Makers of clinical chemistry analyzers need a replaceable two-axis pipetting probe arm: a linear module that carries a needle along a row of sample tubes, reagent cartridges and cuvettes and dips it into each. It pierces foil, draws and delivers liquid, senses the liquid's surface and the line's pressure, and stirs after dispensing. A field engineer lifts it out by hand and fits the new one in minutes, so no mounting screw may drop into the analyzer. The engineer must also see air bubbles in the line on the arm.

The module stands on a level pad. Pin A is the datum; "out" is along the row, "front" is square to it.

| Item | Target or limit |
|---|---|
| Volume | 300 a year |
| Cost | 1,500 euros built; 5,000 euros of tooling in all |
| Travel | 190 mm along the row, 120 mm vertical, 400 mm/s each |
| Row | 46 mm front of A, from 19 to 209 mm out; lowest point 110 mm below the pad's face |
| Vessels | to the bottom of 13 x 75 and 16 x 100 tubes |
| Tip placement | within 0.5 mm |
| Loads | 0.02 kg payload; 10 N to pierce foil; 100 N hand push from the front on the handhold |
| Pad | 4 mm pins A and B, B 28 mm behind A; M5 threads 4 out and 28 front, and 29.5 in and 31 behind |
| Space | 420 high, 450 long, 110 mm deep in every position, without needle and loose cables |
| Mass | 4 kg |
| Supply | 24 V, 50 W, cut by the cover's interlock; CAN bus |
| Power cut | needle stops within 10 mm and stays |
| Liquid | water-based, 2 bar; 1/4-28 flat-bottomed ports; passages at least 1 mm on the arm, 0.8 mm in the needle |
| Air | indoors, up to 40 °C |

**Design reasoning**

**What tubes and foil ask of the arm**

A 16 x 100 tube wants 100 mm of needle with nothing wide beside it. With 120 mm of lift, the tip then clears the rim by about 20 mm. Foil takes 10 N. The largest load is the hand: 100 N at the top of the module, far from any guide.

**Both motors stay on the frame**

The plain layout puts the lift motor on the carriage. A suitable NEMA 17 stepper with encoder weighs 0.37 kg and needs its power leads in the moving cable chain. I keep it on the column instead. It turns a splined shaft along the reach, and a sleeve on the carriage slides on that shaft and drives the lift belt. The price is a long shaft and some play.

Screws lose on speed: a 5 mm lead needs 4,800 rpm for 400 mm/s. A 20-tooth, 2 mm pitch belt pulley moves 40 mm a turn and needs 600. Steppers and belts also suit the cost limit better than servos and ball screws.

**One billet holds the alignment**

The rail, the spline and both motors must agree in position. A die-cast frame would exceed the tooling limit, and bolted plates would add joints between the seats. So the frame is milled from 6061: column, short foot, 8 mm web and end wall in one piece. Windows lighten the web. The foot ends 57 mm along the reach, short of the needle's first position at 65.

A size 12 rail hangs between column and end wall, its edge against two dowels. Piercing at mid-span bends it by FL³/48EI, about 0.02 mm with 10 N over 264 mm. The end plate that carries the spline's far bearing sits on two more dowels.

**Reach: the motor's shaft sets the belt tension**

The reach pulley hangs on the motor's own bearings, rated at 28 N. I therefore tension each run to 13 N, 26 N together, with a jack screw. Moving 1 kg at 10 m/s² takes 10 N; the motor is rated to pull 26 N running. Its 0.42 N m at standstill gives 0.42/0.00637 = 66 N, but above 26 N the slack run loses its tension, and above 28 N the shaft's bearings are overloaded. So the controller holds the carriage to 10 m/s² and ramps into it, as a hard jerk would pass both limits.

**Lift: strong enough for foil, too weak to crush the needle**

A 40-tooth pulley gives 0.42/0.01273 = 33 N at standstill, 32 N after drag, and 16 N running, at 300 rpm. A 20-tooth one would give 66 N, more than the needle bears.

The spline is 13 mm aluminium, hobbed and hard anodised, with a 10.3 mm root. Stall torque twists it by about 0.0035 rad, or 0.04 mm at the slide. The acetal sleeve turns in two thin bearings and drives the pulley by two flats. An eccentric axle tensions the belt to 16 N a run.

The slide weighs about 0.18 kg, which is 22 mN m at the spline. I estimate drag at 12 mN m, so in slow free moves the weight keeps the flanks on one side; piercing or a hard start crosses the play. A brake would add mass and cost; instead relays short both motors' coils when power fails. Drag and an estimated 22 mN m of detent then hold the slide.

**A needle that is also a sensor and a stirrer**

The needle is 316 tube, 2.4 mm outside and 1 mm inside. With 100 mm free and its top held fast, it buckles at π²EI/(2L)² = 75 N. The guide in the tube's mouth holds it less firmly, and I estimate 55 N. A 2 mm needle would fall to about 26 N in the same ratio, below the lift's peak.

Acetal parts insulate it from the earthed steel tube around it, so its capacitance shows the liquid's surface. A dry 430 sleeve makes its upper part magnetic. An electromagnet beside the tube swings it about an O-ring to stir, and no moving joint touches the sample.

**The hand on the handle**

The handle's end stands 222 mm above the reach rail, so 100 N gives 22 N m of roll. The long size 12 block bears 38. The grip also lies 77 mm to one side of the block, which adds 8 N m of pitch against 36; together that is 0.8 of the block's limit. The carriage is milled 6061. Its weakest section, beside the belt clamp, sees about 20 N m and 36 MPa in bending, with some twist on top. At the pad the front screw takes roughly 34 N m/68 mm = 500 N.

The rail's ends are less comfortable. With the carriage fully out, about 20 N m reaches the end wall through one M4 screw in a 12 mm wide rail. If the spline took no share, the screw would see 20 N m/6 mm = 3.3 kN. A stainless M4 clamps with under 3 kN, so the rail would tip off its seat. Both end screws are therefore of class 12.9, tightened to 5 kN, which holds 5 kN x 6 mm = 30 N m. A bare head would press on the 6061 with 5 kN/17.6 mm² = 284 MPa, just above its yield of about 276. A hardened washer, 0.5 mm thick, spreads the load to 7.5 mm across and brings that to about 175 MPa.

**Liquid, heat and moving lines**

The pump's hose meets a union on the chain tray and runs beside one 5 mm cable through a chain of 22 links. A clear acrylic manifold shows bubbles and holds the pressure transducer. Its channel is 2 mm. The hoses are clear FEP, 1.5 mm inside, as black ones would leave the manifold as the only place to see air.

The drive board sits behind the web in a vented sheet case. Each motor driver loses an estimated 2.3 W through a pad 15 mm square, squeezed to 3 mm: at 5 W/mK that is up to about 7 K above the web, which key holes pierce there. A flat cable loops to the slide along a sheet guide.

**Processes for 300 a year**

Aligned and loaded parts are milled, round ones turned or sawn. Case, shield, cable guide, chain bracket and chain tray are laser-cut and bent 5052. The handle is printed in PA12, because a mould would spend the tooling money. Rails, bearings, motors, belts, chain and fittings are bought.

**Assembly and exchange**

The carriage is built aside, with its bearings, lift belt and lift rail. It goes to the frame, then the reach rail and block slide through it. The reach belt, end plate, spline and lift motor follow, then slide, probe, head and cabling. The welded needle screws in from above and comes out the same way. Two captive thumbscrews hold the module; plugs, the pump's fitting and the earth strap come off by hand. The strap pushes onto a blade tab, whose M3 screw stays in place; held under the screw itself, it would leave that screw loose to drop.

**Check against the brief**

- Travel and row: met only nominally from stop to stop, with nothing spare for tolerance or overtravel, so the stops must move apart; 190 and 120 mm, 46 mm front of A, 19 to 209 mm out, tip from 9 mm above to 111 mm below the pad's face.
- Speed: to be tested under load.
- Tubes: met, but in the 16 x 100 only the bottom's thickness is spare.
- Tip placement: to be tested; spline play counts against it with 2 x 0.08/5.64 x 12.7 = 0.36 mm, and the other errors must still be summed.
- Payload: met; 0.2 N against 16 N.
- Piercing: met by calculation; 16 N running, and the needle bears an estimated 31 N even before it leans on its guide.
- Hand push: to be tested; the rail's end screws hold 30 N m against about 20 without the spline's help, but they are the weak spot: the rail's edge starts to open at 5 kN x 2 mm = 10 N m, so each end needs a second screw in a longer seat. The head arm's neck and the printed grip have yet to be worked out.
- Pad: met; pins 28 mm apart, thumbscrews 4 out and 28 front, 29.5 in and 31 behind.
- Exchange: both mounting screws are captive, and the earth strap pulls off its tab without a screw; the time is to be tested. The analyzer's strap needs a matching end, a 6.3 mm push-on receptacle.
- Space: met; 377 x 404 x 97 mm of 420 x 450 x 110, with the chain's bend past the frame's end.
- Mass: met on estimates; about 3.25 of 4 kg when the parts are summed.
- Supply: 24 V and CAN have cables and plugs, but the drive board's circuits and relays aren't in the model yet; 50 W to be tested.
- Power cut: to be tested; I expect about 5 mm on the lift, with no mechanical brake behind it. The reach is less sure: 1 kg at 400 mm/s carries 0.08 J, so its shorted motor and drag must hold back with 8 N on average to stop it within 10 mm. Its braking must be worked out, and a brake added if it falls short.
- Liquid: ports and passages met, 1/4-28 flat-bottomed and at least 1 mm throughout; tightness at 2 bar to be tested.
- Bubbles: met at the manifold and on the open runs of the clear hoses, whose life in the moving bends is to be tested. Air inside the chain stays hidden until it is flushed past the manifold. That stays open: the buyer must agree, or the hose leave the chain.
- Surface and pressure sensing, stirring: to be tested.
- Air at 40 °C: to be tested.
- Volume: met in the choice of processes, none of which needs long runs.
- Cost and tooling: not costed, so parts, assembly and tooling must be priced before release; milled, bent and printed parts, steppers and belts serve them.

design.py (build123d, millimetres) builds the pieces and their assembly, and ends with product, the parts list, where each made piece names the folder of its shop programs. Its other words: bodies: what moves as one, the first standing still; joins: how the copies of a body hold; joints: a tree, each at 0 in the pose drawn; after: joints that move first; stops: copies that meet at the end of a range; loops: pins that close a linkage; couples: gears, screws, belts and cables; cables: drawn only; order: each copy with the way it comes from, and how far; show: about six seconds of the product at work; stands: false if it is held, hung or bolted down; mounted: what a wall, door or bench holds; part_of: the larger machine; in_place: wound, tied or threaded where it sits; yearly: how many are made in a year; spec: the ratings, loads, sizes and flows of such a product; drives: what moves each axis; tools: tool points with their payload. Part 1 of 4:

FILE: design.py
import math
from collections import namedtuple

from build123d import *

# The arm lies on its back: x is up in the analyzer, y runs along the cantilever, z points to the rails' side.
# A pair whose name ends in X, Y or Z gives limits (from, to) along that axis; most others are (diameter, length).

X, Y, Z = Vector(1, 0, 0), Vector(0, 1, 0), Vector(0, 0, 1)
LEAD_IN = 0.3  # chamfer of seats, reamed holes and shaft ends
BOND, PRESS = 0.02, 0.02  # play of a bearing that is set in retaining compound; what a dowel's hole is reamed under size
DOWEL = (3, 12)  # ISO 2338
PITCH = {2: 0.4, 2.5: 0.45, 3: 0.5, 4: 0.7, 5: 0.8, 6.35: 0.907, 8: 1.25, 9.5: 1.058}  # 6.35 is 1/4-28 UNF, 9.5 is 3/8-24 UNF
CLEAR = {2: 2.4, 2.5: 2.9, 3: 3.4, 4: 4.5}  # ISO 273 medium
SINK_D, SINK_DEPTH = 6, 3.2  # counterbore for an M3 cap screw
CAP_HEAD = {2: (3.8, 1.5), 2.5: (4.5, 2), 3: (5.5, 2.5), 4: (7, 3)}  # ISO 4762: head, key

Bore = namedtuple("Bore", "kind at way d depth")  # kind: clear, blind, sink, cone, tap, tap through, port, ream, ream blind, seat


def bores(kind, d, depth, way, *points):
    return [Bore(kind, Vector(p), way, d, depth) for p in points]


# ---------------------------------------------------------------- axes
DRIVE_Z = 52  # plane of both motors' axes, the spline and all pulleys
SPLINE_X = 63
REACH_RAIL_X, REACH_RAIL_Z = 117, 61  # z: the rail's mounting face, which looks to the front
REACH_BELT_X, REACH_MOTOR_Y, REACH_SPAN = 141, -4, 284
REACH_IDLER_Y = REACH_MOTOR_Y + REACH_SPAN
REACH_RANGE, LIFT_RANGE = (0, 190), (-70, 50)
LIFT_SPAN = 175
REACH_TEETH, LIFT_TEETH = 20, 40

# GT2 belt, 6 wide; its round teeth and their grooves are drawn with straight flanks
BELT_PITCH, BELT_W, BELT_BACK, BELT_LAND, BELT_TOOTH = 2, 6, 0.38, 0.25, 0.71
REACH_R, LIFT_R = (n * BELT_PITCH / (2 * math.pi) for n in (REACH_TEETH, LIFT_TEETH))
GROOVE_MOUTH, GROOVE_FLOOR, GROOVE_DEPTH = 1.4, 1.1, 0.75

# Ball bearings: bore, outside, width
B688, B6703 = (8, 16, 5), (17, 23, 4)

# Miniature profile guides, sizes 12 long and 9: rail width, height, hole pitch; block width, length, steel length, height, gap, holes along, across, thread depth
Guide = namedtuple("Guide", "w h pitch block_w block_l steel_l height gap along across deep")
GUIDE_12 = Guide(12, 8, 25, 27, 45.4, 32.4, 13, 3, 20, 20, 3.5)  # the long block bears 38 N m of roll, 36 of pitch or yaw
GUIDE_9 = Guide(9, 6.5, 20, 20, 28.9, 18.9, 10, 2, 10, 15, 3)
REACH_RAIL_Y, REACH_RAIL_SCREWS = (10, 287), (17, 281)
REACH_RAIL_HOLES = [REACH_RAIL_SCREWS[0], *(REACH_RAIL_SCREWS[1] - k * GUIDE_12.pitch for k in range(10))]
LIFT_RAIL_L, LIFT_RAIL_HOLES, LIFT_RAIL_SINK = 176, 9, 3.5

# NEMA 17 stepper with a kit encoder
MOTOR_S, MOTOR_HOLES, MOTOR_PILOT, MOTOR_SHAFT, MOTOR_SHAFT_L = 42.3, 31, 22, 5, 20
MOTOR_FRONT, MOTOR_STACK, MOTOR_REAR, MOTOR_CORNER, MOTOR_CHAMFER, MOTOR_LIP = 8, 25, 11.5, 5, 7, 2
MOTOR_L = MOTOR_FRONT + MOTOR_STACK + MOTOR_REAR
MOTOR_ROOM, ROTOR_D, MOTOR_THREAD, MOTOR_LEADS_Z = 35, 22, 4.5, -40
ENCODER_W, ENCODER_NOSE, ENCODER_H, ENCODER_WALL, ENCODER_DISC = 31, 27, 16.5, 1.5, 25.4
ENCODER_PLUG, ENCODER_PLUG_Z = (14, 9, 4), -MOTOR_L - 10

# ---------------------------------------------------------------- motor plates
PLATE_L, PLATE_W, PLATE_T, PLATE_SLOT_X, PLATE_SLIDE = 56, 43, 3, 24.5, 1.2
MOTOR_SCREWS = [(i * MOTOR_HOLES / 2, k * MOTOR_HOLES / 2) for i in (-1, 1) for k in (-1, 1)]
PLATE_SLOTS = [(i * PLATE_SLOT_X, k * MOTOR_HOLES / 2) for i in (-1, 1) for k in (-1, 1)]
SPIGOT_D, SPIGOT_H, SPIGOT_PLAY = 26, 2, 0.03  # centres the lift motor on the spline
MOTOR_SCREW_BORES = [
    *bores("clear", CLEAR[3], PLATE_T, -Z, *[(x, y, PLATE_T) for x, y in MOTOR_SCREWS]),
    *bores("cone", 6.72, 0, -Z, *[(x, y, PLATE_T) for x, y in MOTOR_SCREWS]),  # ISO 10642 M3
]
MOTOR_PLATE_BORES = [*MOTOR_SCREW_BORES, *bores("seat", MOTOR_PILOT + 0.1, PLATE_T, -Z, (0, 0, PLATE_T))]  # NEMA 17 pilot
LIFT_MOTOR_PLATE_BORES = [
    *MOTOR_SCREW_BORES,
    *bores("seat", MOTOR_PILOT + 0.05, PLATE_T + SPIGOT_H, -Z, (0, 0, PLATE_T + SPIGOT_H)),  # NEMA 17 pilot
    *bores("clear", CLEAR[3], PLATE_T, -Z, *[(x, y, PLATE_T) for x, y in PLATE_SLOTS]),
]

# ---------------------------------------------------------------- frame
COLUMN_H, COLUMN_W, COLUMN_BACK, FRONT = 158, 34, 18, 80
FOOT_T, FOOT_L, FRAME_FILLET = 6, 57, 5.5
TOE_BREAK = 0.3  # the toe's upper edge lies under the web, out of a chamfer mill's reach, and is broken with the outline
SHELF_T, SHELF_OUT, SHELF_BACK = 8, -27, 22
WINDOW_X, WINDOW_Y, WINDOW_R = (8, 84), (5, 28), 6.5
BELT_WAY_R = 6.5
BELT_WAY = [((90, 149), (0, 10), (24, 76)), ((90, 149), (0, 29), (24, REACH_RAIL_Z)), ((103, 149), (0, COLUMN_W), (38, REACH_RAIL_Z))]
WEB_X, WEB_END, WEB_Z, WEB_TAPER_Y = (36, 173), 295, (27, 35), 48
STRIP_X, STRIP_END = 146, 303
RIM_W, RIM_TOP = 4, 40
WEB_WINDOWS = [((50, 69), (154, 266)), ((102, 155), (156, 268))]
WEB_PORTS = [((80, 101), (126, 139)), ((80, 101), (224, 236))]
WEB_WINDOW_R, WEB_PORT_R = 5.5, 3.5
END_X, END_Y, END_TOP = (64, COLUMN_H), (275, 287), 72
LUG_X, LUG_END = (148, COLUMN_H), 300
IDLER_X = (REACH_BELT_X - 5, REACH_BELT_X + 5)
END_WINDOWS = [((103, 131), (WEB_Z[1], REACH_RAIL_Z)), (IDLER_X, (41, 63))]
END_WINDOW_R, END_NOTCH = 3.2, 17
THUMB_AT, THUMB_SEAT = [(50, 68), (sum(WINDOW_Y) / 2, 9)], 8  # the second holds the heel down and lies open behind the column's window
FOOT_PIN_D, FOOT_PIN_Y, FOOT_PINS_Z, FOOT_SLOT = 4.02, 46, (40, 12), 6  # for the analyzer's 4 mm pins: a hole, and a slot that points at it
END_SCREWS = [(74, 61), (93, 43)]
END_DOWELS, END_DOWEL_OUT = [(77, 42), (96, 66)], 3
RAIL_PIN_X, RAIL_PIN_OUT = REACH_RAIL_X + (GUIDE_12.w + DOWEL[0]) / 2, 2.5  # the rail's edge lies against two pins
IDLER_SHOULDER, IDLER_HEAD, IDLER_STUD, IDLER_NECK = (4, 16), (7, 3), (3, 7), (2.2, 1.5)  # shoulder screw
IDLER_SINK_X = IDLER_X[0] + IDLER_SHOULDER[1] - 0.5
EARTH_AT = (153, 293.5)
EARTH_TAB, EARTH_TAB_RING = (6.3, 15, 0.8), 7  # blade: width, length from the screw, thickness
TENSION_Y, TENSION_SCREWS_Z = 24, (50, 76)
REACH_SENSOR_X, REACH_SENSOR_Y, SENSOR_EAR = 119, 282, 8
DRIVE_BOARD_AT, DRIVE_BOARD, DRIVE_BOARD_HOLES = (107, 80), (80, 66), (72, 58)
BOSS_D, BOSS_H, BOARD_T = 8, 3, 1.6
BOSSES = [(DRIVE_BOARD_AT[0] + i * DRIVE_BOARD_HOLES[0] / 2, DRIVE_BOARD_AT[1] + k * DRIVE_BOARD_HOLES[1] / 2) for i in (-1, 1) for k in (-1, 1)]
CASE_W, CASE_L, CASE_H, CASE_T, CASE_FLANGE, CASE_HOLES = 90, 78, 24, 1, 11, (103, 50)
CASE_LIPS, CASE_VENTS, CASE_VENT, CASE_RELIEF = (8, 12), 7, (30, 3), 3
CASE_SCREWS = [(i * CASE_HOLES[0] / 2, k * CASE_HOLES[1] / 2) for i in (-1, 1) for k in (-1, 1)]
TRAY_SCREW_X, TRAY_SCREWS_Y = 152, (137, 283)
RAIL_SCREW_SEAT = REACH_RAIL_Z + 6
RAIL_WASHER = (4.3, 8, 0.5)  # hardened; a bare head would press into the frame
CLIP_SCREWS = [Vector(x, 24, COLUMN_BACK) for x in (88.5, 117.5)]  # each holds two cables' clips
CHAIN_CLIP_SCREW, LEAD_CLIP_SCREW = Vector(140, 135.5, WEB_Z[0]), Vector(88, 212, WEB_Z[0])
LIFT_PLATE_BORES = bores("tap through", 3, WINDOW_Y[0], Y, *[(SPLINE_X + y, 0, DRIVE_Z + x) for x, y in PLATE_SLOTS])
REACH_PLATE_BORES = bores("tap", 3, 6, -X, *[(COLUMN_H, REACH_MOTOR_Y + y, DRIVE_Z + x) for x, y in PLATE_SLOTS])
TENSION_BORES = bores("tap", 3, 6, -X, *[(COLUMN_H, TENSION_Y, z) for z in TENSION_SCREWS_Z])
END_BORES = bores("clear", CLEAR[3], END_Y[1] - END_Y[0], -Y, *[(x, END_Y[1], z) for x, z in END_SCREWS])
FRAME_BORES = [
    *LIFT_PLATE_BORES, *REACH_PLATE_BORES, *TENSION_BORES, *END_BORES,
    *bores("seat", SPIGOT_D, WINDOW_Y[0] + 0.5, Y, (SPLINE_X, 0, DRIVE_Z)),
    *bores("clear", 14, COLUMN_W - WINDOW_Y[1], Y, (SPLINE_X, WINDOW_Y[1], DRIVE_Z)),
    *bores("seat", B688[1] + BOND, B688[2], Y, (SPLINE_X, WINDOW_Y[1], DRIVE_Z)),
    *bores("sink", 20, 12, -X, (COLUMN_H, REACH_MOTOR_Y, DRIVE_Z)),
    *bores("sink", IDLER_HEAD[0] + 1, COLUMN_H - IDLER_SINK_X, -X, (COLUMN_H, REACH_IDLER_Y, DRIVE_Z)),
    *bores("ream", IDLER_SHOULDER[0] + BOND, IDLER_SINK_X - IDLER_X[1], -X, (IDLER_SINK_X, REACH_IDLER_Y, DRIVE_Z)),
    *bores("tap through", IDLER_STUD[0], IDLER_X[0] - END_WINDOWS[0][0][1], -X, (IDLER_X[0], REACH_IDLER_Y, DRIVE_Z)),
    *bores("ream", DOWEL[0] - PRESS, END_Y[1] - END_Y[0], -Y, *[(x, END_Y[1], z) for x, z in END_DOWELS]),
    *bores("ream", THUMB_SEAT - PRESS, FOOT_T, X, *[(0, y, z) for y, z in THUMB_AT]),
    *bores("ream", FOOT_PIN_D, FOOT_T, X, (0, FOOT_PIN_Y, FOOT_PINS_Z[0])),
    *[b for y, top in zip(REACH_RAIL_SCREWS, (FRONT, END_TOP)) for b in (
        *bores("clear", CLEAR[4], top - REACH_RAIL_Z, -Z, (REACH_RAIL_X, y, top)),
        *bores("sink", RAIL_WASHER[1] + 0.4, top - RAIL_SCREW_SEAT, -Z, (REACH_RAIL_X, y, top)),
        *bores("ream", DOWEL[0] - PRESS, top - REACH_RAIL_Z, -Z, (RAIL_PIN_X, y, top)))],
    *bores("tap", 3, 7, -Z, (*EARTH_AT, END_TOP)),
    *bores("tap", 4, 5.7, Z, CHAIN_CLIP_SCREW, LEAD_CLIP_SCREW),
    *bores("tap", 4, 7.2, Z, CLIP_SCREWS[0]),
    *bores("tap through", 4, BELT_WAY[1][2][0] - COLUMN_BACK, Z, CLIP_SCREWS[1]),
    *bores("tap", 3, 5.3, Z, *[(x, y, WEB_Z[0] - BOSS_H) for x, y in BOSSES]),
    *bores("tap", 3, 4.8, Z, *[(DRIVE_BOARD_AT[0] + x, DRIVE_BOARD_AT[1] + y, WEB_Z[0]) for x, y in CASE_SCREWS], *[(TRAY_SCREW_X, y, WEB_Z[0]) for y in TRAY_SCREWS_Y]),
    *bores("tap through", 3, WEB_Z[1] - WEB_Z[0], Z, (REACH_SENSOR_X, REACH_SENSOR_Y + SENSOR_EAR, WEB_Z[0])),
]

# Captive M5 panel screw, drawn retracted
THUMB_SLEEVE, THUMB_KNOB, THUMB_FLUTES = (11.5, 9), (16, 18), 24

# Nylon P-clips for cables of 5 and 3, and their ISO 7089 washer; the reach is from the cable's side to the screw
CABLE_D, LEAD_D = 5, 3
CLIP_W, CLIP_T, CLIP_BEND, CLIP_LEGS, CLIP_HOLE, CLIP_REACH, CLIP_END = 10, 1.2, 1, 2.6, 4.4, 8, 5
CLIP_WASHER = (4.3, 9, 0.8)

# ---------------------------------------------------------------- end plate; origin on the spline's axis, at the end wall
END_PLATE_T, END_PLATE_X, END_PLATE_Z = B688[2], (40 - SPLINE_X, COLUMN_H - SPLINE_X), (WEB_Z[1] - DRIVE_Z, END_TOP - DRIVE_Z)
END_PLATE_GATE_X, END_PLATE_GATE_TOP, END_PLATE_GATE_R = (40, 88), 12, 3.2
END_PLATE_TOE = (5, 3)  # length, height
END_PLATE_BORES = [
    *bores("seat", B688[1] + BOND, END_PLATE_T, -Y, (0, 0, 0)),
    *bores("tap through", 3, END_PLATE_T, -Y, *[(x - SPLINE_X, 0, z - DRIVE_Z) for x, z in END_SCREWS]),
    *bores("ream blind", DOWEL[0] + BOND, END_DOWEL_OUT + 0.3, -Y, *[(x - SPLINE_X, 0, z - DRIVE_Z) for x, z in END_DOWELS]),
]

# ---------------------------------------------------------------- tension block; origin midway between its screws, on the column
TENSION_PITCH = TENSION_SCREWS_Z[1] - TENSION_SCREWS_Z[0]
TENSION_L, TENSION_W, TENSION_FOOT, TENSION_BOSS, TENSION_H, JACK_H = 34, 9, 3, 16, 11, 7
TENSION_BLOCK_BORES = [
    *bores("clear", CLEAR[3], TENSION_FOOT, -Z, *[(i * TENSION_PITCH / 2, 0, TENSION_FOOT) for i in (-1, 1)]),
    *bores("tap through", 3, TENSION_W, -Y, (0, TENSION_W / 2, JACK_H)),  # jack screw
]

# ---------------------------------------------------------------- spline, coupling, pulleys and idlers
SPLINE_D, SPLINE_MODULE, SPLINE_TEETH, SPLINE_ANGLE, SPLINE_PLAY = 13, 0.6, 20, 20, 0.08  # involute teeth
SPLINE_SHIFT = (SPLINE_D / SPLINE_MODULE - SPLINE_TEETH) / 2 - 1
SPLINE_ROOT = SPLINE_D - 4.5 * SPLINE_MODULE
SPLINE_Y = WINDOW_Y[1] + B688[2]
SPLINE_L = END_Y[0] - END_PLATE_T - 0.5 - SPLINE_Y
JOURNALS, JOURNAL_D, SPLINE_COLLAR = (13, 5.5), B688[0] - BOND, (10, 1.5)
COUPLING_D, COUPLING_HUB, COUPLING_DISC, COUPLING_TONGUE, COUPLING_BOSS = 19, 8, 6, (4, 2.5), (10.4, 0.5)
PULLEY_HUB, PULLEY_FLANGE, PULLEY_FACE, PULLEY_D = 7, 1, 7, 16
REACH_IDLER_D, LIFT_IDLER_D = 16, 26
REACH_IDLER_CORE = (5.5, 9.8)  # the inner rings of the idler's bearings
LIFT_IDLER_L, LIFT_IDLER_HUB, LIFT_IDLER_SHOULDER, AXLE_SHIM = 12, 20, 14.5, (10, 0.8)
AXLE_SPACER = (AXLE_SHIM[0], LIFT_IDLER_L - 2 * B688[2])
AXLE_HEAD, AXLE_PLAY = 16, 0.03
AXLE_THROW, AXLE_COLLAR, AXLE_KEY = 0.75, (10.4, 1), (1.5, 3, 9)  # the eccentric that tensions the lift belt; holes for a pin spanner: size, depth, pitch
LIFT_PULLEY_HUB, LIFT_PULLEY_FACE, LIFT_PULLEY_L, SLEEVE_D, SLEEVE_L, SLEEVE_BORE = 18.8, 10, 12.5, B6703[0] - 0.03, 29, 11.3
SLEEVE_FLATS, SLEEVE_END_PLAY = 15.6, 0.1  # two flats drive the pulley without play; the sleeve's collar and the pulley lie between the bearings
SLEEVE_MOUTH = [(SLEEVE_BORE + 2, SLEEVE_L), (SLEEVE_BORE, SLEEVE_L - 1)]  # leads the spline in
PULLEY_MOUTH = [(SLEEVE_FLATS + 2, 0), (SLEEVE_FLATS, 1)]

# ---------------------------------------------------------------- carriage; origin on the spline's axis, at the face toward the column
BUMPER_D, BUMPER_TIP, BUMPER_H, BUMPER_OUT, BUMPER_RECESS = 8, 6.7, 2.2, 1, 8.5  # each bumper stands out of a recess in the carriage
CARRIAGE_AT = Vector(SPLINE_X, COLUMN_W + BUMPER_OUT, DRIVE_Z)
CAR_X, CAR_Z, CAR_W, CAR_WALL, CAR_FAR = (-20, 195), (-15, 14.5), 30, 5, 19
CAR_POCKET_X, CAR_POCKET_R = (-14.5, 190.5), 3.2
CAR_LOWER_END, CAR_UPPER_START, CAR_STEP = 16, 160, (-14, 23)
CAR_LEDGE_X, CAR_LEDGE_W = 176, 38
LIFT_BELT_Y, LIFT_RAIL_Y, LIFT_RAIL_X, LIFT_RAIL_Z = 13.5, 25, 87, 13.5
SEAT_X, SEAT_END, SEAT_BACK, SEAT_SHOULDER = (30, 88), 44, -9.5, 1
SPINE_TOP, SPINE_RIB_END = 0, 108  # behind the lift rail a spine, tied to the wall by a rib, carries the head's load to the block
CAR_LIP, CAR_LIP_PLAY = 2, 0.03  # the head arm lies between two lips, which take its twist
BLOCK_AT = Vector(REACH_RAIL_X - SPLINE_X, 30, REACH_RAIL_Z - GUIDE_12.height - DRIVE_Z)
REACH_CLAMP_AT = Vector(REACH_BELT_X - SPLINE_X, 31, -6.75)
BLOCK_SINK = 3.5
BUMPER_BORES = [  # the first meets the column's top, near the carriage's centre of mass; the second, in the end of the block's shoulder, meets the end plate
    *bores("sink", BUMPER_RECESS, BUMPER_H - BUMPER_OUT, Y, ((BELT_WAY[-1][0][1] + COLUMN_H) / 2 - SPLINE_X, 0, 0)),
    *bores("sink", BUMPER_RECESS, BUMPER_H - BUMPER_OUT, -Y, ((SEAT_X[0] + BLOCK_AT.X - GUIDE_12.block_w / 2) / 2, SEAT_END, (SEAT_BACK + SEAT_SHOULDER) / 2)),
]
AXLE_L, AXLE_SCREW_SEAT, LIFT_IDLER_Y, SLEEVE_Y = CAR_FAR, 26, CAR_WALL + AXLE_COLLAR[1], (CAR_W - SLEEVE_L) / 2
LIFT_PULLEY_Y = CAR_FAR - LIFT_PULLEY_L
SLEEVE_COLLAR = (CAR_WALL + SLEEVE_END_PLAY - SLEEVE_Y, LIFT_PULLEY_Y - SLEEVE_Y)  # along the sleeve
AXLE_BORES = [
    *bores("tap", 3, 6, -Z, (0, AXLE_THROW, AXLE_L)),
    *bores("blind", *AXLE_KEY[:2], Z, *[(i * AXLE_KEY[2] / 2, AXLE_THROW, 0) for i in (-1, 1)]),
]
CAR_WINDOWS, CAR_WINDOW_R = [((22, 40), (-7, 7)), ((46, 62), (-1, 11)), ((73, 83), (-8.5, 8.5)), ((110, 153), (-8, 8))], 3.2
STOP_X, STOP_Z, STOP_PIN, STOP_SLEEVE = (14, 162), 10, 2.5, (4, 4.5)
FLAG_T, FLAG_BASE, FLAG_L, FLAG_H, FLAG_NECK, FLAG_HOLES = 0.5, (8, 10), 27, 5.5, 1, [(-5, 2.5), (-5, 7.5)]
REACH_FLAG_AT = Vector(REACH_SENSOR_X - SPLINE_X, SEAT_END - FLAG_BASE[1], SEAT_BACK)
LIFT_SENSOR_AT = Vector(183, 31.5, LIFT_RAIL_Z)
REACH_CLAMP, REACH_CLAMP_PITCH = (18, 24, 5.5), 12
ARM_SCREWS_Y, ARM_SCREW_Z = (47, 67), 2
CHAIN_BRACKET_SCREWS = [(165, 25), (179, 25)]
BLOCK_SCREWS = [(BLOCK_AT.X + i * GUIDE_12.across / 2, BLOCK_AT.Y + k * GUIDE_12.along / 2, SEAT_BACK) for i in (-1, 1) for k in (-1, 1)]
REACH_CLAMP_SCREWS = [(REACH_CLAMP_AT.X + i * REACH_CLAMP_PITCH / 2, REACH_CLAMP_AT.Y, SEAT_BACK) for i in (-1, 1)]
LIFT_RAIL_SCREWS = [(LIFT_RAIL_X + i * (LIFT_RAIL_HOLES - 1) * GUIDE_9.pitch / 2, LIFT_RAIL_Y, LIFT_RAIL_Z) for i in (-1, 1)]
CARRIAGE_BORES = [
    *BUMPER_BORES,
    *bores("seat", B6703[1] + BOND, CAR_FAR + B6703[2], Y, (0, 0, 0)),  # through both walls, in line
    *bores("clear", 20.5, CAR_W - CAR_FAR, Y, (0, CAR_FAR, 0)),
    *bores("seat", AXLE_HEAD, CAR_WALL + 0.5, Y, (LIFT_SPAN, 0, -AXLE_THROW)),
    *bores("clear", CLEAR[3], AXLE_SCREW_SEAT - CAR_FAR, -Y, (LIFT_SPAN, AXLE_SCREW_SEAT, -AXLE_THROW)),
    *bores("sink", SINK_D, CAR_LEDGE_W - AXLE_SCREW_SEAT, -Y, (LIFT_SPAN, CAR_LEDGE_W, -AXLE_THROW)),
    *bores("ream", STOP_PIN - PRESS, CAR_WALL, Y, *[(x, 0, STOP_Z) for x in STOP_X]),
    *bores("tap through", 3, CAR_WALL, Y, (LIFT_SPAN - 16, 0, -3)),
    *bores("tap", 3, 4, Y, (LIFT_SPAN + 16, 0, -3)),
    *bores("clear", CLEAR[3], BLOCK_AT.Z - SEAT_BACK, Z, *BLOCK_SCREWS),
    *bores("sink", SINK_D, BLOCK_SINK, Z, *BLOCK_SCREWS),
    *bores("clear", CLEAR[2.5], REACH_CLAMP_AT.Z - SEAT_BACK, Z, *REACH_CLAMP_SCREWS),
    *bores("tap through", 2, BLOCK_AT.Z - SEAT_BACK, Z, *[REACH_FLAG_AT + Vector(x, y) for x, y in FLAG_HOLES]),
    *bores("tap through", 3, 9, -Z, LIFT_RAIL_SCREWS[0]),
    *bores("tap", 3, 5.8, -Z, LIFT_RAIL_SCREWS[1]),
    *bores("tap", 3, 5.5, -Z, LIFT_SENSOR_AT + X * SENSOR_EAR),
    *bores("tap through", 3, CAR_X[1] - CAR_POCKET_X[1], -X, (CAR_X[1], ARM_SCREWS_Y[0] - CARRIAGE_AT.Y, ARM_SCREW_Z)),
    *bores("tap", 3, 7, -X, (CAR_X[1], ARM_SCREWS_Y[1] - CARRIAGE_AT.Y, ARM_SCREW_Z)),
    *bores("tap", 3, 4.5, Z, *[(x, y, CAR_Z[0]) for x, y in CHAIN_BRACKET_SCREWS]),
]
FRAME_BORES += bores("clear", SINK_D, WEB_Z[1] - WEB_Z[0], Z, *[(CARRIAGE_AT.X + x, CARRIAGE_AT.Y + y, WEB_Z[0]) for x, y, _ in BLOCK_SCREWS + REACH_CLAMP_SCREWS])  # for the key
CLAMP_GRIP = BELT_BACK + BELT_LAND - 0.03  # the jaws squeeze the belt's back a little
REACH_CLAMP_BORES = bores("tap through", 2.5, REACH_CLAMP[2], Z, *[(i * REACH_CLAMP_PITCH / 2, 0, 0) for i in (-1, 1)])
SENSOR, SENSOR_SLOT, SENSOR_BASE, SENSOR_EAR_W = (13, 6, 8.5), 3, 1.5, 6  # slotted optical switch, its beam 5.5 above the seat

# ---------------------------------------------------------------- slide; origin in the middle of the lift block's top
SLIDE_AT = CARRIAGE_AT + Vector(98, LIFT_RAIL_Y, LIFT_RAIL_Z + GUIDE_9.height)
BRACKET_T, BRACKET_R, MAGNET_SEAT, MAGNET_SEAT_END = 5.5, 2.2, 3, -69.8  # the seat's end keys the magnet's tail
BRACKET_OUTLINE = [(-15, -20), (15, -20), (15, -6), (68, -6), (68, 4), (80, 10), (95, 10), (95, 16), (-40, 16), (-45, 23), (-78, 23), (-84, 28), (-99, 28), (-99, 10), (-53, 10), (-53, -5), (-15, -5)]
BRACKET_WINDOWS = [((-49, -36), (0, 11)), ((18, 48), (-2, 6))]
BRACKET_RIB = (18, 3, 1.5)  # lies against the lift block's side
PROBE_Y, PROBE_Z = 5, 10.5
CLAMP_L, CLAMP_SIDE, CLAMP_POST, CLAMP_LIP, CLAMP_BACK, CLAMP_TOP, CLAMP_SPLIT = 24, -19.5, -15, -8, -13.8, -10.5, -8.2
LIFT_BELT_BACK = DRIVE_Z + LIFT_R + BELT_BACK - SLIDE_AT.Z
JAW_SCREW, CLAMP_SCREWS = (0, -17.3), [(-7.5, -15), (7.5, -15)]
LIFT_FLAG_AT = Vector(16, LIFT_SENSOR_AT.Y - LIFT_RAIL_Y, 0)
SADDLE_X, SADDLE_W, SADDLE_FLANGE, SADDLE_GAP, SADDLE_CROWN, SADDLE_ROUND = (-34, -13), 19, 2.7, 0.3, (7.6, 5), 1.5
SADDLE_SCREWS = [(x, PROBE_Y + k * 6.5) for x in (-30.5, -23.5, -16.5) for k in (-1, 1)]
HOLDER_TOP, HOLDER_END, HOLDER_SCREW, HOLDER_SINK = 16, 68, (51.5, -1.5), 5
HOLDER_OUTLINE = [(SADDLE_X[1], -1), (12, -1), (17, -6), (20, -6), (25, -2), (43, -2), (47, -6), (64, -6), (HOLDER_END, -3), (HOLDER_END, 9), (64, 14), (36, 14), (36, 10.5), (SADDLE_X[1], 10.5)]
HOLDER_SILL, HOLDER_LEDGE, HOLDER_LUG = ((20, 47), (-6, 0), 8), ((36, 62), (10, 20), 13), ((28, 31), (10, 17), 12)
HOLDER_FOOT, HOLDER_BOSS = ((SADDLE_X[1], -1.5), (-GUIDE_9.across / 2, 0), 9.5), 7
HOLDER_PIN, HOLDER_PINS, HOLDER_PIN_Z = (2.5, 10), [(-10.5, -2.5), (62, -2.5)], 0.5
HOLDER_CHANNEL, HOLDER_CHANNEL_W, HOLDER_CHANNEL_TOP = (-8, 58), 5, 13.5
CONTACT_T, CONTACT_TAB, CONTACT_SCREWS = 0.8, 7, [(42, 17), (58.5, 17)]
TUBE_D, TUBE_BORE, TUBE_L = 7, 4.6, 89
# The needle reaches the bottom of a 16 x 100 tube (ISO 6710) before anything else meets its rim; its point is a cone, which pierces foil without skidding.
# A dry sleeve stiffens it and is the mixer's armature. It buckles at 31 N free and at 55 N on the guide in the tube's mouth, which also keeps it off the earthed steel.
# It pivots in an O-ring: pulsed at its resonance, about 62 Hz, the magnet swings the tip 0.5 mm each way to stir.
NEEDLE_D, NEEDLE_BORE, NEEDLE_OUT, NEEDLE_POINT = 2.4, 1, 100, (1.4, 20)
ARMATURE_D, ARMATURE_BORE, ARMATURE_X = 3, 2.5, (-97, HOLDER_END)
GUIDE_D, GUIDE_L, GUIDE_GRIP, GUIDE_BORE, GUIDE_MOUTH, GUIDE_LEAD_IN = 5.5, 4, 0.05, 3.1, 4, 0.2
NEEDLE_RING, NEEDLE_RING_ROOM = (3, 1.5), 2  # O-ring: bore, cord
INSULATOR, INSULATOR_RELIEF, INSULATOR_NECK, INSULATOR_HEX, INSULATOR_BORE = (8, 9), (6.4, 2), (9.5, 9), (10, 3), 3.2
INSULATOR_TOP = INSULATOR_NECK[1] + INSULATOR_HEX[1]
INSERT, INSERT_FLANGE = (6.5, 7), (8.5, 1)  # the hub pinches the solder tag on this brass flange
HUB_THREAD, HUB_STUD, HUB_RELIEF, HUB_NOSE, HUB_BODY, HUB_BORE = 5, 7, (3.9, 1.2), (3.6, 3), (10, 9), NEEDLE_D + 0.05
HUB_TIP = -HUB_STUD - HUB_NOSE[1]
INSULATOR_STEPS = [(INSULATOR_BORE, -INSULATOR[1]), (HUB_NOSE[0] + 0.9, 2), (INSERT[0], INSULATOR_TOP - INSERT[1] - 0.5)]  # each bore and its floor
TAG_RING, TAG_HOLE, TAG_T, TAG_TAIL, TAG_EYE, TAG_TURN = 8.5, 5.3, 0.3, (4, 15), (1.7, 13), 45  # solder tag M5
TAG_X = HOLDER_END + INSULATOR_TOP + INSERT_FLANGE[1]
PORT_D, PORT_THREAD, PORT_DEPTH = 6.35, 5, 6.4  # 1/4-28 UNF, flat-bottomed
HUB_PORT, HUB_PORT_X = Bore("port", Z * HUB_BODY[1], -Z, PORT_D, PORT_THREAD), TAG_X + TAG_T + HUB_BODY[1]
NEEDLE_X = (SADDLE_X[1] - TUBE_L - NEEDLE_OUT, HUB_PORT_X - PORT_DEPTH)
MAGNET_AT, MAGNET_D, MAGNET_H, MAGNET_YOKE, MAGNET_TAIL = Vector(-90, 20, MAGNET_SEAT), 15, 8.5, (14, 10.5), (20, 6)
POLE_D, POLE_T, POLE_SCREWS = 16.5, 1, [(-4, -7.5), (4, -7.5)]
MAGNET_PLUG_AT, MAGNET_PLUG = Vector(-55, 17.5, BRACKET_T), (19, 10, 6)
PROBE_BOARD_AT, PROBE_BOARD, PROBE_BOARD_HOLES = Vector(94, 16 + BOARD_T, 1), (38, 20), [(-14, 1.75), (-3, 1.75)]
LIFT_BLOCK_SCREWS = [(i * GUIDE_9.along / 2, k * GUIDE_9.across / 2, BRACKET_T) for k in (-1, 1) for i in (-1, 1)]
PROBE_BOARD_BORES = bores("tap through", 2, 6, -Y, *[(PROBE_BOARD_AT.X + x, PROBE_BOARD_AT.Y - BOARD_T, PROBE_BOARD_AT.Z + z) for x, z in PROBE_BOARD_HOLES])
SLIDE_BRACKET_BORES = [
    *PROBE_BOARD_BORES,
    *bores("clear", CLEAR[3], BRACKET_T, -Z, *LIFT_BLOCK_SCREWS, *[(x, y, BRACKET_T) for x, y in CLAMP_SCREWS]),
    *bores("sink", SINK_D, SINK_DEPTH, -Z, *LIFT_BLOCK_SCREWS[1:]),
    *bores("ream", HOLDER_PIN[0] - PRESS, BRACKET_T, -Z, *[(x, y, BRACKET_T) for x, y in HOLDER_PINS]),
    *bores("clear", 4.8, BRACKET_T, -Z, (*JAW_SCREW, BRACKET_T)),
    *bores("clear", CLEAR[3], MAGNET_SEAT, -Z, MAGNET_AT),
    *bores("cone", 6.72, 0, Z, (MAGNET_AT.X, MAGNET_AT.Y, 0)),
    *bores("tap through", 2.5, BRACKET_T, -Z, *[(x, y, BRACKET_T) for x, y in SADDLE_SCREWS[:2]]),
    *bores("clear", CLEAR[2.5], BRACKET_T, -Z, *[(x, y, BRACKET_T) for x, y in SADDLE_SCREWS[2:]]),
    *bores("tap through", 3, BRACKET_T, -Z, (*HOLDER_SCREW, BRACKET_T)),
    *bores("tap through", 2, BRACKET_T, -Z, *[LIFT_FLAG_AT + Vector(y, -x, BRACKET_T) for x, y in FLAG_HOLES]),
]
CLAMP_BLOCK_BORES = [
    *bores("clear", CLEAR[2.5], -CLAMP_SPLIT, -Z, (*JAW_SCREW, 0)),
    *bores("tap", 3, 5.3, -Z, *[(x, y, 0) for x, y in CLAMP_SCREWS]),
]
CLAMP_JAW_BORES = bores("tap through", 2.5, CLAMP_SPLIT - CLAMP_BACK, -Z, (*JAW_SCREW, CLAMP_SPLIT))
TUBE_SEAT = bores("ream", TUBE_D, SADDLE_X[1] - SADDLE_X[0], X, (SADDLE_X[0], PROBE_Y, PROBE_Z))
HOLDER_BORES = [
    *bores("clear", 4, HOLDER_CHANNEL[0] + HOLDER_CHANNEL_W / 2 - SADDLE_X[1], X, (SADDLE_X[1], PROBE_Y, PROBE_Z)),
    *bores("tap", INSULATOR[0], INSULATOR[1] + 1.5 * PITCH[INSULATOR[0]], -X, (HOLDER_END, PROBE_Y, PROBE_Z)),
    *bores("clear", CLEAR[2.5], PROBE_Z - BRACKET_T, -Z, *[(x, y, PROBE_Z) for x, y in SADDLE_SCREWS[:2]]),
    *bores("tap through", 2.5, PROBE_Z - BRACKET_T, -Z, *[(x, y, PROBE_Z) for x, y in SADDLE_SCREWS[2:]]),
    *bores("clear", CLEAR[3], HOLDER_TOP - BRACKET_T, -Z, (*HOLDER_SCREW, HOLDER_TOP)),
    *bores("sink", SINK_D, HOLDER_SINK, -Z, (*HOLDER_SCREW, HOLDER_TOP)),
    *bores("clear", CLEAR[3], HOLDER_FOOT[2] - BRACKET_T, Z, LIFT_BLOCK_SCREWS[0]),
    *bores("ream", HOLDER_PIN[0] + BOND, HOLDER_FOOT[2] - BRACKET_T, Z, (*HOLDER_PINS[0], BRACKET_T)),
    *bores("ream blind", HOLDER_PIN[0] + BOND, HOLDER_PIN[1] + 2 * HOLDER_PIN_Z - BRACKET_T, Z, (*HOLDER_PINS[1], BRACKET_T)),
    *bores("tap through", 2, HOLDER_LEDGE[2] - BRACKET_T, -Z, *[(x, y, HOLDER_LEDGE[2]) for x, y in CONTACT_SCREWS]),
]
SADDLE_SEAT = PROBE_Z + SADDLE_GAP + SADDLE_FLANGE
SADDLE_BORES = bores("clear", CLEAR[2.5], SADDLE_FLANGE, Z, *[(x, y, PROBE_Z + SADDLE_GAP) for x, y in SADDLE_SCREWS])

# ---------------------------------------------------------------- head; origin in the plane of the carriage's top
HEAD_AT = Vector(SPLINE_X + CAR_X[1], 0, DRIVE_Z)
ARM_T, ARM_END, ARM_Z = 5, 72, (-6, 10)
POST_X, POST_Y, POST_TOP = (-8, 14), (-18, 8), 20
SHEET_T, SHEET_R, GUIDE_T, SHIELD_T = 1.5, 1.5, 3, 2
STANDOFFS_Y, STANDOFF_L, STANDOFF_STUD = (15, 38), 14, 6
MANIFOLD_SCREWS, HANDLE_SCREWS, SHIELD_SCREWS = [(-4, -6.5), (8, -6.5)], [(-1, 14), (10, 14)], [(-12, 2), (2, 2)]
TONGUE_Y, TONGUE_L, TONGUE_TIP, TONGUE_ANGLE, TONGUE_R = (12, 30), 78.5, 10.5, 40, 6
TONGUE_SCREWS = [(ARM_T / 2, y, ARM_Z[0]) for y in (19, 26)]
HEAD_ARM_BORES = [
    *bores("tap", 2.5, 5.3, Z, *TONGUE_SCREWS),
    *bores("clear", CLEAR[3], ARM_T, -X, *[(ARM_T, y, ARM_SCREW_Z) for y in ARM_SCREWS_Y]),
    *bores("sink", SINK_D, SINK_DEPTH, -X, *[(ARM_T, y, ARM_SCREW_Z) for y in ARM_SCREWS_Y]),
    *bores("tap through", 3, ARM_T, -X, *[(ARM_T, y, ARM_SCREW_Z) for y in STANDOFFS_Y]),
    *bores("tap", 3, 11, -Z, *[(x, y, POST_TOP) for x, y in MANIFOLD_SCREWS]),
    *bores("tap", 3, 5, Y, *[(x, POST_Y[0], z) for x, z in HANDLE_SCREWS]),
    *bores("tap", 3, 5.5, X, *[(POST_X[0], y, z) for y, z in SHIELD_SCREWS]),
]
MANIFOLD_TOP, MANIFOLD_STEP, MANIFOLD_R = 36, 31.5, 3.2
MANIFOLD_X, MANIFOLD_Y, PORT_FACE, MANIFOLD_BAR, MANIFOLD_LEG = (-46, POST_X[1]), (-24, POST_Y[1]), -28, -3, -11
MANIFOLD_SLEEVE, MANIFOLD_WASHER = (3.2, 4.5, 15), (3.2, 7, 0.5)  # steel sleeves take the screws' clamp through handle and acrylic
MANIFOLD_SEAT = POST_TOP + MANIFOLD_SLEEVE[2]
FITTING_NECK, FITTING_HEAD, FITTING_FLUTES, FLUID_TUBE, FLUID_BORE = 5, (9.5, 6), 18, 2.5, 1.5
TRANSDUCER, TRANSDUCER_STUD = (11, 13), (4, 6.5)
# One channel runs down the bar, over the transducer's diaphragm and across to the outlet, so that no corner keeps air
CHANNEL_D, CHANNEL_Z, CROSS_X, OUTLET_Y, INLET_Y, TRANSDUCER_X, CHANNEL_PLUG, PLUG_SHORT = 2, 28, -39.5, -14, 2.5, -20, (3, 5), 1.5
OUTLET, INLET = bores("port", PORT_D, PORT_THREAD, -X, (PORT_FACE, OUTLET_Y, CHANNEL_Z), (MANIFOLD_X[1], INLET_Y, CHANNEL_Z))
PLUG_SEATS = [  # each plug ends at a corner of the channel
    Bore("sink", Vector(MANIFOLD_X[0], INLET_Y, CHANNEL_Z), X, CHANNEL_PLUG[0] + 0.05, CROSS_X - PLUG_SHORT - MANIFOLD_X[0]),
    Bore("sink", Vector(CROSS_X, MANIFOLD_Y[0], CHANNEL_Z), Y, CHANNEL_PLUG[0] + 0.05, OUTLET_Y - PLUG_SHORT - MANIFOLD_Y[0]),
]
CHANNELS = [  # the long run is drilled from both ends; the ports keep a flat seat for the ferrule
    Bore("blind", INLET.at - X * PORT_DEPTH, -X, CHANNEL_D, INLET.at.X - PORT_DEPTH - TRANSDUCER_X),
    Bore("blind", Vector(CROSS_X - PLUG_SHORT, INLET_Y, CHANNEL_Z), X, CHANNEL_D, TRANSDUCER_X - CROSS_X + 2 * PLUG_SHORT),
    Bore("blind", Vector(CROSS_X, OUTLET_Y - PLUG_SHORT, CHANNEL_Z), Y, CHANNEL_D, INLET_Y - OUTLET_Y + PLUG_SHORT),
    Bore("blind", OUTLET.at - X * PORT_DEPTH, -X, CHANNEL_D, OUTLET.at.X - PORT_DEPTH - CROSS_X),
]
MANIFOLD_BORES = [
    OUTLET, INLET, *PLUG_SEATS,
    *bores("tap", TRANSDUCER_STUD[0], TRANSDUCER_STUD[1] + 1, Z, (TRANSDUCER_X, INLET_Y, POST_TOP)),
    *bores("clear", MANIFOLD_SLEEVE[1] + 0.1, MANIFOLD_STEP - POST_TOP, -Z, *[(x, y, MANIFOLD_STEP) for x, y in MANIFOLD_SCREWS]),
]
HANDLE_X, HANDLE_GRIP, HANDLE_FLANGE, HANDLE_FLANGE_Z, HANDLE_R = (POST_X[0], 81), 18, 4, 9, 3
HANDLE_SECTION = [(-3, MANIFOLD_TOP), (-13, MANIFOLD_TOP), (-19, 33.5), (-21, 27), (-17.5, 27), (-16.5, 31), (-3, 31)]
HANDLE_PANEL_END, HANDLE_PANEL_Y, HANDLE_SEAM_START, HANDLE_SEAM = 16, -16, 22, (0.8, 0.7)
HANDLE_RIB_Y, HANDLE_RIB_Z, HANDLE_RIB_END, HANDLE_WALL_X, HANDLE_TUBE_HOLE = (-7.5, -3), 22, 60, (15, 21), 4
SCALLOPS, SCALLOP_PITCH, SCALLOP_R, SCALLOP_DEPTH = 5, 10, 8, 1.2
GUIDE_Y, GUIDE_FOOT_Y, GUIDE_FOOT_Z, GUIDE_HEEL_Y, GUIDE_FLOOR_X, GUIDE_FLOOR_Z, GUIDE_FLOOR_W = 48.5, 10, (-5, 10), 32, (36, 108), -17, 14
GUIDE_BLADE = [(24, 10), (24, 30), (16, 30), (16, 36), (25, 36), (26, 32), (101, 29), (106, 24), (GUIDE_FLOOR_X[1], -8)]
SHIELD_Y, SHIELD_END, SHIELD_Z, SHIELD_FLAP = -28, 33, (-7, 19), [(-14, 19), (7, 9), (7, -3), (-14, -7)]
CARRIAGE_BOARD_AT, CARRIAGE_BOARD = Vector(ARM_T + GUIDE_T + STANDOFF_L, 25, 9.5), (38, 29)
CARRIAGE_BOARD_HOLES = [(y - CARRIAGE_BOARD_AT.Y, ARM_SCREW_Z - CARRIAGE_BOARD_AT.Z) for y in STANDOFFS_Y]

# ---------------------------------------------------------------- cable chain and its supports
LINK_PITCH, LINK_H, LINK_W, LINK_ROOM, LINK_BEND, LINK_DISC, LINK_PIN = 13, 12.5, 16, (10, 9), 20, 5, 4
CHAIN_START, CHAIN_END_L, CHAIN_END_BASE, CHAIN_FOOT, CHAIN_SCREWS = Vector(171, 163, 16), 23, 4, 7, (10, 18)
LINK_PLAY = 1.5
LINK_HEADINGS = [90] * 3 + [90 - LINK_BEND * (k + 0.5) for k in range(180 // LINK_BEND)] + [-90] * 10
CHAIN_PINS = [CHAIN_START]
for heading in LINK_HEADINGS:
    CHAIN_PINS.append(CHAIN_PINS[-1] + X.rotate(Axis.Z, heading) * LINK_PITCH)
CHAIN_END = CHAIN_PINS[-1] - CARRIAGE_AT
CHAIN_BRACKET_X, CHAIN_BRACKET_Y, CHAIN_BRACKET_Z = 160, (13, 35), -45
TRAY_Y, TRAY_Z, TRAY_TAB, TRAY_TAB_X = (104, 292), (-21, -4.5), 18, 146
TRAY_NOTCH_Y, TRAY_NOTCH_Z, TRAY_EAR_END = (116, 128), -13, 182  # the chain cable's way, and the ear for the union
UNION_AT, UNION, UNION_HEX = Vector(174, TRAY_Y[0] - SHEET_R, 14), (9.5, 21), (13, 4)  # bulkhead union of the pump's line
CHAIN_CABLE_Z, CHAIN_TUBE_Z = 2, -3  # side by side in the chain
TRAY_SLOTS_Y, TRAY_SLOT = (172, 200, 228, 256), (10, 4)
INLINE_PLUG, INLINE_AT = (25, 10, 9), [Vector(153.5, SHELF_OUT - 6, 41), Vector(110, -5, 19)]
RIBBON_PLUG, RIBBON_PLUG_AT = (16, 8, 9), Vector(294, -14, 56)
SUPPLY_PLUG, SUPPLY_AT = (20, 10, 8), [Vector(48, -20, 0), Vector(52, -35, 0)]

# Where the boards' sockets lie, in each board's own plane
DRIVE_SOCKETS = {"supply": (-26, 26), "bus": (-16, 26), "reach": (0, 26), "lift": (21, 26), "chain": (16, -26), "home": (-4, -26)}
CARRIAGE_SOCKETS = {"chain": (8, 1), "home": (-12, 8), "transducer": (-12, 0), "flat": (12, 7)}
PROBE_SOCKETS = {"flat": (15, 3), "needle": (-15, 7.5), "earth": (-10, 7.5), "magnet": (-3, 7.5)}

# Each stepper driver lies before its socket. Behind it a soft pad, squeezed between board and web, takes its heat into the frame
DRIVER_FROM_SOCKET, THERMAL_PAD_S = (4, -13), 15
DRIVERS = {axis: tuple(at + step for at, step in zip(DRIVE_SOCKETS[axis], DRIVER_FROM_SOCKET)) for axis in ("reach", "lift")}

# ================================================================ features
def span(x, y, z, r=0, about=Axis.Z, mode=Mode.ADD):
    """A box between limits; r rounds its edges that run along one axis."""
    with BuildPart() as box:
        with Locations(tuple(sum(limits) / 2 for limits in (x, y, z))):
            Box(*(abs(b - a) for a, b in (x, y, z)))
        if r:
            fillet(box.edges().filter_by(about), r)
    add(box.part, mode=mode)


def rod(at, way, d, length, mode=Mode.ADD):
    """A cylinder from a point along a direction."""
    with Locations(Plane(at, z_dir=way).location):
        Cylinder(d / 2, length, align=(Align.CENTER, Align.CENTER, Align.MIN), mode=mode)


def taper(at, way, d, d_end, length):
    """A conical cut from a point along a direction."""
    with Locations(Plane(at, z_dir=way).location):
        Cone(d / 2, d_end / 2, length, align=(Align.CENTER, Align.CENTER, Align.MIN), mode=Mode.SUBTRACT)


def cove(corner, ways, z, r=FRAME_FILLET):
    """The round that an end mill leaves in an upright inside corner, which opens along these ways of x and y."""
    x, y = (c + way * r for c, way in zip(corner, ways))
    with BuildPart() as fill:
        span((corner[0], x), (corner[1], y), z)
        rod((x, y, z[0]), Z, 2 * r, z[1] - z[0], Mode.SUBTRACT)
    add(fill.part)


def tap_drill(d):
    return round((d - PITCH[d]) * 20) / 20


def ream_drill(d):
    return round((d - 0.17) * 20) / 20


def pilot(bore):
    """Diameter and depth of the drilled hole behind a blind one."""
    if bore.kind == "tap":
        return tap_drill(bore.d), bore.depth + 2 * PITCH[bore.d]
    if bore.kind == "ream blind":
        return ream_drill(bore.d), bore.depth + 0.5
    return bore.d, bore.depth


def drill(listed):
    """Cuts a piece's holes. Blind ones end in the point of a 140 degree drill."""
    point = math.tan(math.radians(20)) / 2
    for b in listed:
        if b.kind == "cone":
            taper(b.at, b.way, b.d, 0, b.d / 2)
            continue
        rod(b.at, b.way, b.d, b.depth, Mode.SUBTRACT)
        if b.kind == "port":
            rod(b.at, b.way, tap_drill(b.d), PORT_DEPTH, Mode.SUBTRACT)
        if b.kind in ("tap", "blind", "ream blind"):
            d, depth = pilot(b)
            rod(b.at, b.way, d, depth, Mode.SUBTRACT)
            taper(b.at + b.way * depth, b.way, d, 0, d * point)
        if b.kind in ("seat", "ream", "ream blind"):
            taper(b.at, b.way, b.d + 2 * LEAD_IN, b.d, LEAD_IN)


def threads(listed):
    return [{"male": False, "d": b.d, "pitch": PITCH[b.d], "from": b.at, "to": b.at + b.way * b.depth} for b in listed if b.kind in ("tap", "tap through", "port")]


def outline(points, plane=Plane.XY, r=0):
    with BuildSketch(plane) as sketch:
        with BuildLine():
            Polyline(*points, close=True)
        make_face()
        if r:
            fillet(sketch.vertices(), r)
    return sketch.sketch


def turned(profile):
    """A solid about z from its half section, as (diameter, z)."""
    with BuildPart() as part:
        revolve(outline([(d / 2, z) for d, z in profile], Plane.XZ), Axis.Z)
    return part.part


def bend(centre, axis, first, length, r=SHEET_R, t=SHEET_T):
    """A quarter bend of sheet that starts at centre, runs along axis, and turns about it from the direction first."""
    with BuildSketch(Plane(centre, x_dir=first, z_dir=axis)) as quarter:
        Circle(r + t)
        Circle(r, mode=Mode.SUBTRACT)
        Rectangle(r + t, r + t, align=Align.MIN, mode=Mode.INTERSECT)
    extrude(quarter.sketch, amount=length, dir=axis)


def polar(r, angle):
    return r * math.cos(angle), r * math.sin(angle)


def pulley_outline(teeth):
    """A GT2 pulley with a groove on the x axis."""
    tip = teeth * BELT_PITCH / (2 * math.pi) - BELT_LAND
    root = tip - GROOVE_DEPTH
    groove = [(tip, -GROOVE_MOUTH / 2), (root, -GROOVE_FLOOR / 2), (root, GROOVE_FLOOR / 2), (tip, GROOVE_MOUTH / 2)]
    return [polar(r, 2 * math.pi * k / teeth + s / r) for k in range(teeth) for r, s in groove]


def spline_flanks(root, play=0):
    """Round the spline, three points on each flank: rising from the root, then falling to it."""
    angle = math.radians(SPLINE_ANGLE)
    base = SPLINE_MODULE * SPLINE_TEETH / 2 * math.cos(angle)

    def half_tooth(r):
        roll = math.acos(min(1, base / r))
        return (math.pi / 2 + 2 * SPLINE_SHIFT * math.tan(angle)) / SPLINE_TEETH + math.tan(angle) - angle - math.tan(roll) + roll + play / base

    radii = [root / 2, (root + SPLINE_D) / 4, SPLINE_D / 2 + play]
    return [[polar(r, 2 * math.pi * k / SPLINE_TEETH - way * half_tooth(r)) for r in radii[::way]] for k in range(SPLINE_TEETH) for way in (1, -1)]


def spline_section(z, root, play=0):
    flanks = spline_flanks(root, play)
    with BuildSketch(Plane.XY.offset(z)) as section:
        with BuildLine():
            for flank, following in zip(flanks, flanks[1:] + flanks[:1]):
                ThreePointArc(*flank)
                RadiusArc(flank[-1], following[0], -math.hypot(*flank[-1]))
        make_face()
    return section.sketch


def belt_grooves(length):
    """The middles of the grooves that take the belt's teeth in a clamp."""
    count = int(length // BELT_PITCH) + 1
    return [(k - (count - 1) / 2) * BELT_PITCH for k in range(count)]


def about(middle, size):
    return middle - size / 2, middle + size / 2


# ================================================================ frame and fixed drive parts
def make_frame():
    with BuildPart() as frame:
        # foot, column and motor shelf
        span((0, FOOT_T), (0, FOOT_L), (0, FRONT))
        with BuildSketch(Plane.XY.offset(COLUMN_BACK)) as plan:
            Rectangle(COLUMN_H, COLUMN_W, align=Align.MIN)
            Rectangle(FOOT_T, FOOT_L, align=Align.MIN)
            fillet(plan.vertices().sort_by_distance((FOOT_T, COLUMN_W))[0], FRAME_FILLET)
        extrude(amount=FRONT - COLUMN_BACK)
        chamfer(frame.edges().filter_by(Axis.Z).sort_by_distance((FOOT_T, FOOT_L, FRONT / 2))[0], TOE_BREAK)
        span((COLUMN_H - SHELF_T, COLUMN_H), (SHELF_OUT, 0), (SHELF_BACK, FRONT))
        # cantilever web with the rim along its lower edge
        with BuildSketch(Plane.XY.offset(WEB_Z[0])) as web:
            Polygon((FOOT_T, 1), (COLUMN_H, 1), (COLUMN_H, COLUMN_W), (WEB_X[1], WEB_TAPER_Y), (WEB_X[1], STRIP_END), (STRIP_X, STRIP_END), (STRIP_X - STRIP_END + WEB_END, WEB_END),
                    (WEB_X[0], WEB_END), (WEB_X[0], COLUMN_W), (FOOT_T, COLUMN_W), align=None)
            fillet([web.vertices().sort_by_distance(p)[0] for p in ((WEB_X[0], COLUMN_W), (COLUMN_H, COLUMN_W), (STRIP_X - STRIP_END + WEB_END, WEB_END))], FRAME_FILLET)
            fillet([web.vertices().sort_by_distance(p)[0] for p in ((WEB_X[1], STRIP_END), (WEB_X[0], WEB_END))], 2)
        extrude(amount=WEB_Z[1] - WEB_Z[0])
        with BuildSketch(Plane.XY.offset(WEB_Z[1])):
            add(web.sketch_local)
            with Locations((FOOT_T, COLUMN_W)):
                Rectangle(WEB_X[0] + RIM_W - FOOT_T, END_Y[1] - COLUMN_W, align=Align.MIN, mode=Mode.INTERSECT)
        extrude(amount=RIM_TOP - WEB_Z[1])
        cove((WEB_X[0] + RIM_W, COLUMN_W), (1, 1), (WEB_Z[1], RIM_TOP))
        span(END_X, END_Y, (WEB_Z[1], END_TOP))
        span(LUG_X, (END_Y[1], LUG_END), (WEB_Z[1], END_TOP))
        cove((LUG_X[0], END_Y[1]), (-1, 1), (WEB_Z[1], END_TOP))
        for x, y in BOSSES:
            rod((x, y, WEB_Z[0]), -Z, BOSS_D, BOSS_H)
        # windows
        span(WINDOW_X, WINDOW_Y, (0, FRONT), WINDOW_R, mode=Mode.SUBTRACT)
        for x, y, z in BELT_WAY:
            span(x, y, z, BELT_WAY_R, Axis.Y, Mode.SUBTRACT)
        for windows, r in ((WEB_WINDOWS, WEB_WINDOW_R), (WEB_PORTS, WEB_PORT_R)):
            for x, y in windows:
                span(x, y, WEB_Z, r, mode=Mode.SUBTRACT)
        for x, z in END_WINDOWS:
            span(x, (END_Y[0], LUG_END), z, END_WINDOW_R, Axis.Y, Mode.SUBTRACT)
        rod((SPLINE_X, END_Y[0], DRIVE_Z), Y, END_NOTCH, END_Y[1] - END_Y[0], Mode.SUBTRACT)
        with BuildSketch(Plane.YZ):
            with Locations((FOOT_PIN_Y, FOOT_PINS_Z[1])):
                SlotOverall(FOOT_SLOT, FOOT_PIN_D, rotation=90)
        extrude(amount=FOOT_T, mode=Mode.SUBTRACT)
        drill(FRAME_BORES)
    return frame.part


def make_end_plate():
    with BuildPart() as plate:
        span(END_PLATE_X, (-END_PLATE_T, 0), END_PLATE_Z)
        span((END_PLATE_GATE_X[1], END_PLATE_X[1]), (-END_PLATE_T - END_PLATE_TOE[0], -END_PLATE_T), (END_PLATE_Z[0], END_PLATE_Z[0] + END_PLATE_TOE[1]))
        span(END_PLATE_GATE_X, (-END_PLATE_T, 0), (2 * END_PLATE_Z[0], END_PLATE_GATE_TOP), END_PLATE_GATE_R, Axis.Y, Mode.SUBTRACT)
        drill(END_PLATE_BORES)
    return plate.part


def make_motor_plate():
    with BuildPart() as plate:
        with BuildSketch():
            RectangleRounded(PLATE_L, PLATE_W, 1)
            with Locations(*PLATE_SLOTS):
                SlotCenterToCenter(2 * PLATE_SLIDE, CLEAR[3], rotation=90, mode=Mode.SUBTRACT)
        extrude(amount=PLATE_T)
        drill(MOTOR_PLATE_BORES)
    return plate.part


def make_lift_motor_plate():
    with BuildPart() as plate:
        span(about(0, PLATE_L), about(0, PLATE_W), (0, PLATE_T), 1)
        rod((0, 0, PLATE_T), Z, SPIGOT_D - SPIGOT_PLAY, SPIGOT_H)
        drill(LIFT_MOTOR_PLATE_BORES)
    return plate.part


def make_tension_block():
    with BuildPart() as block:
        span(about(0, TENSION_L), about(0, TENSION_W), (0, TENSION_FOOT), 1)
        span(about(0, TENSION_BOSS), about(0, TENSION_W), (0, TENSION_H))
        drill(TENSION_BLOCK_BORES)
    return block.part


def spline_ends():
    """Half sections of the two journals, from their tips to the teeth."""
    collar, step = SPLINE_COLLAR
    tip = JOURNAL_D - 2 * LEAD_IN
    near = [(tip, -JOURNALS[0]), (JOURNAL_D, LEAD_IN - JOURNALS[0]), (JOURNAL_D, 0), (collar, 0), (collar, step)]
    far = [(tip, SPLINE_L + JOURNALS[1]), (JOURNAL_D, SPLINE_L + JOURNALS[1] - LEAD_IN), (JOURNAL_D, SPLINE_L), (collar, SPLINE_L), (collar, SPLINE_L - 0.5)]
    return near, far


def make_spline_shaft():
    near, far = spline_ends()
    with BuildPart() as shaft:
        add(turned([(0, near[0][1]), *near, *far[::-1], (0, far[0][1])]))
        extrude(spline_section(near[-1][1], SPLINE_ROOT), amount=far[-1][1] - near[-1][1], dir=Z)
    return shaft.part


def tread(pitch_r):
    """Diameter of a smooth idler, on which the tips of the belt's teeth run."""
    return round(2 * (pitch_r - BELT_LAND - BELT_TOOTH), 1)
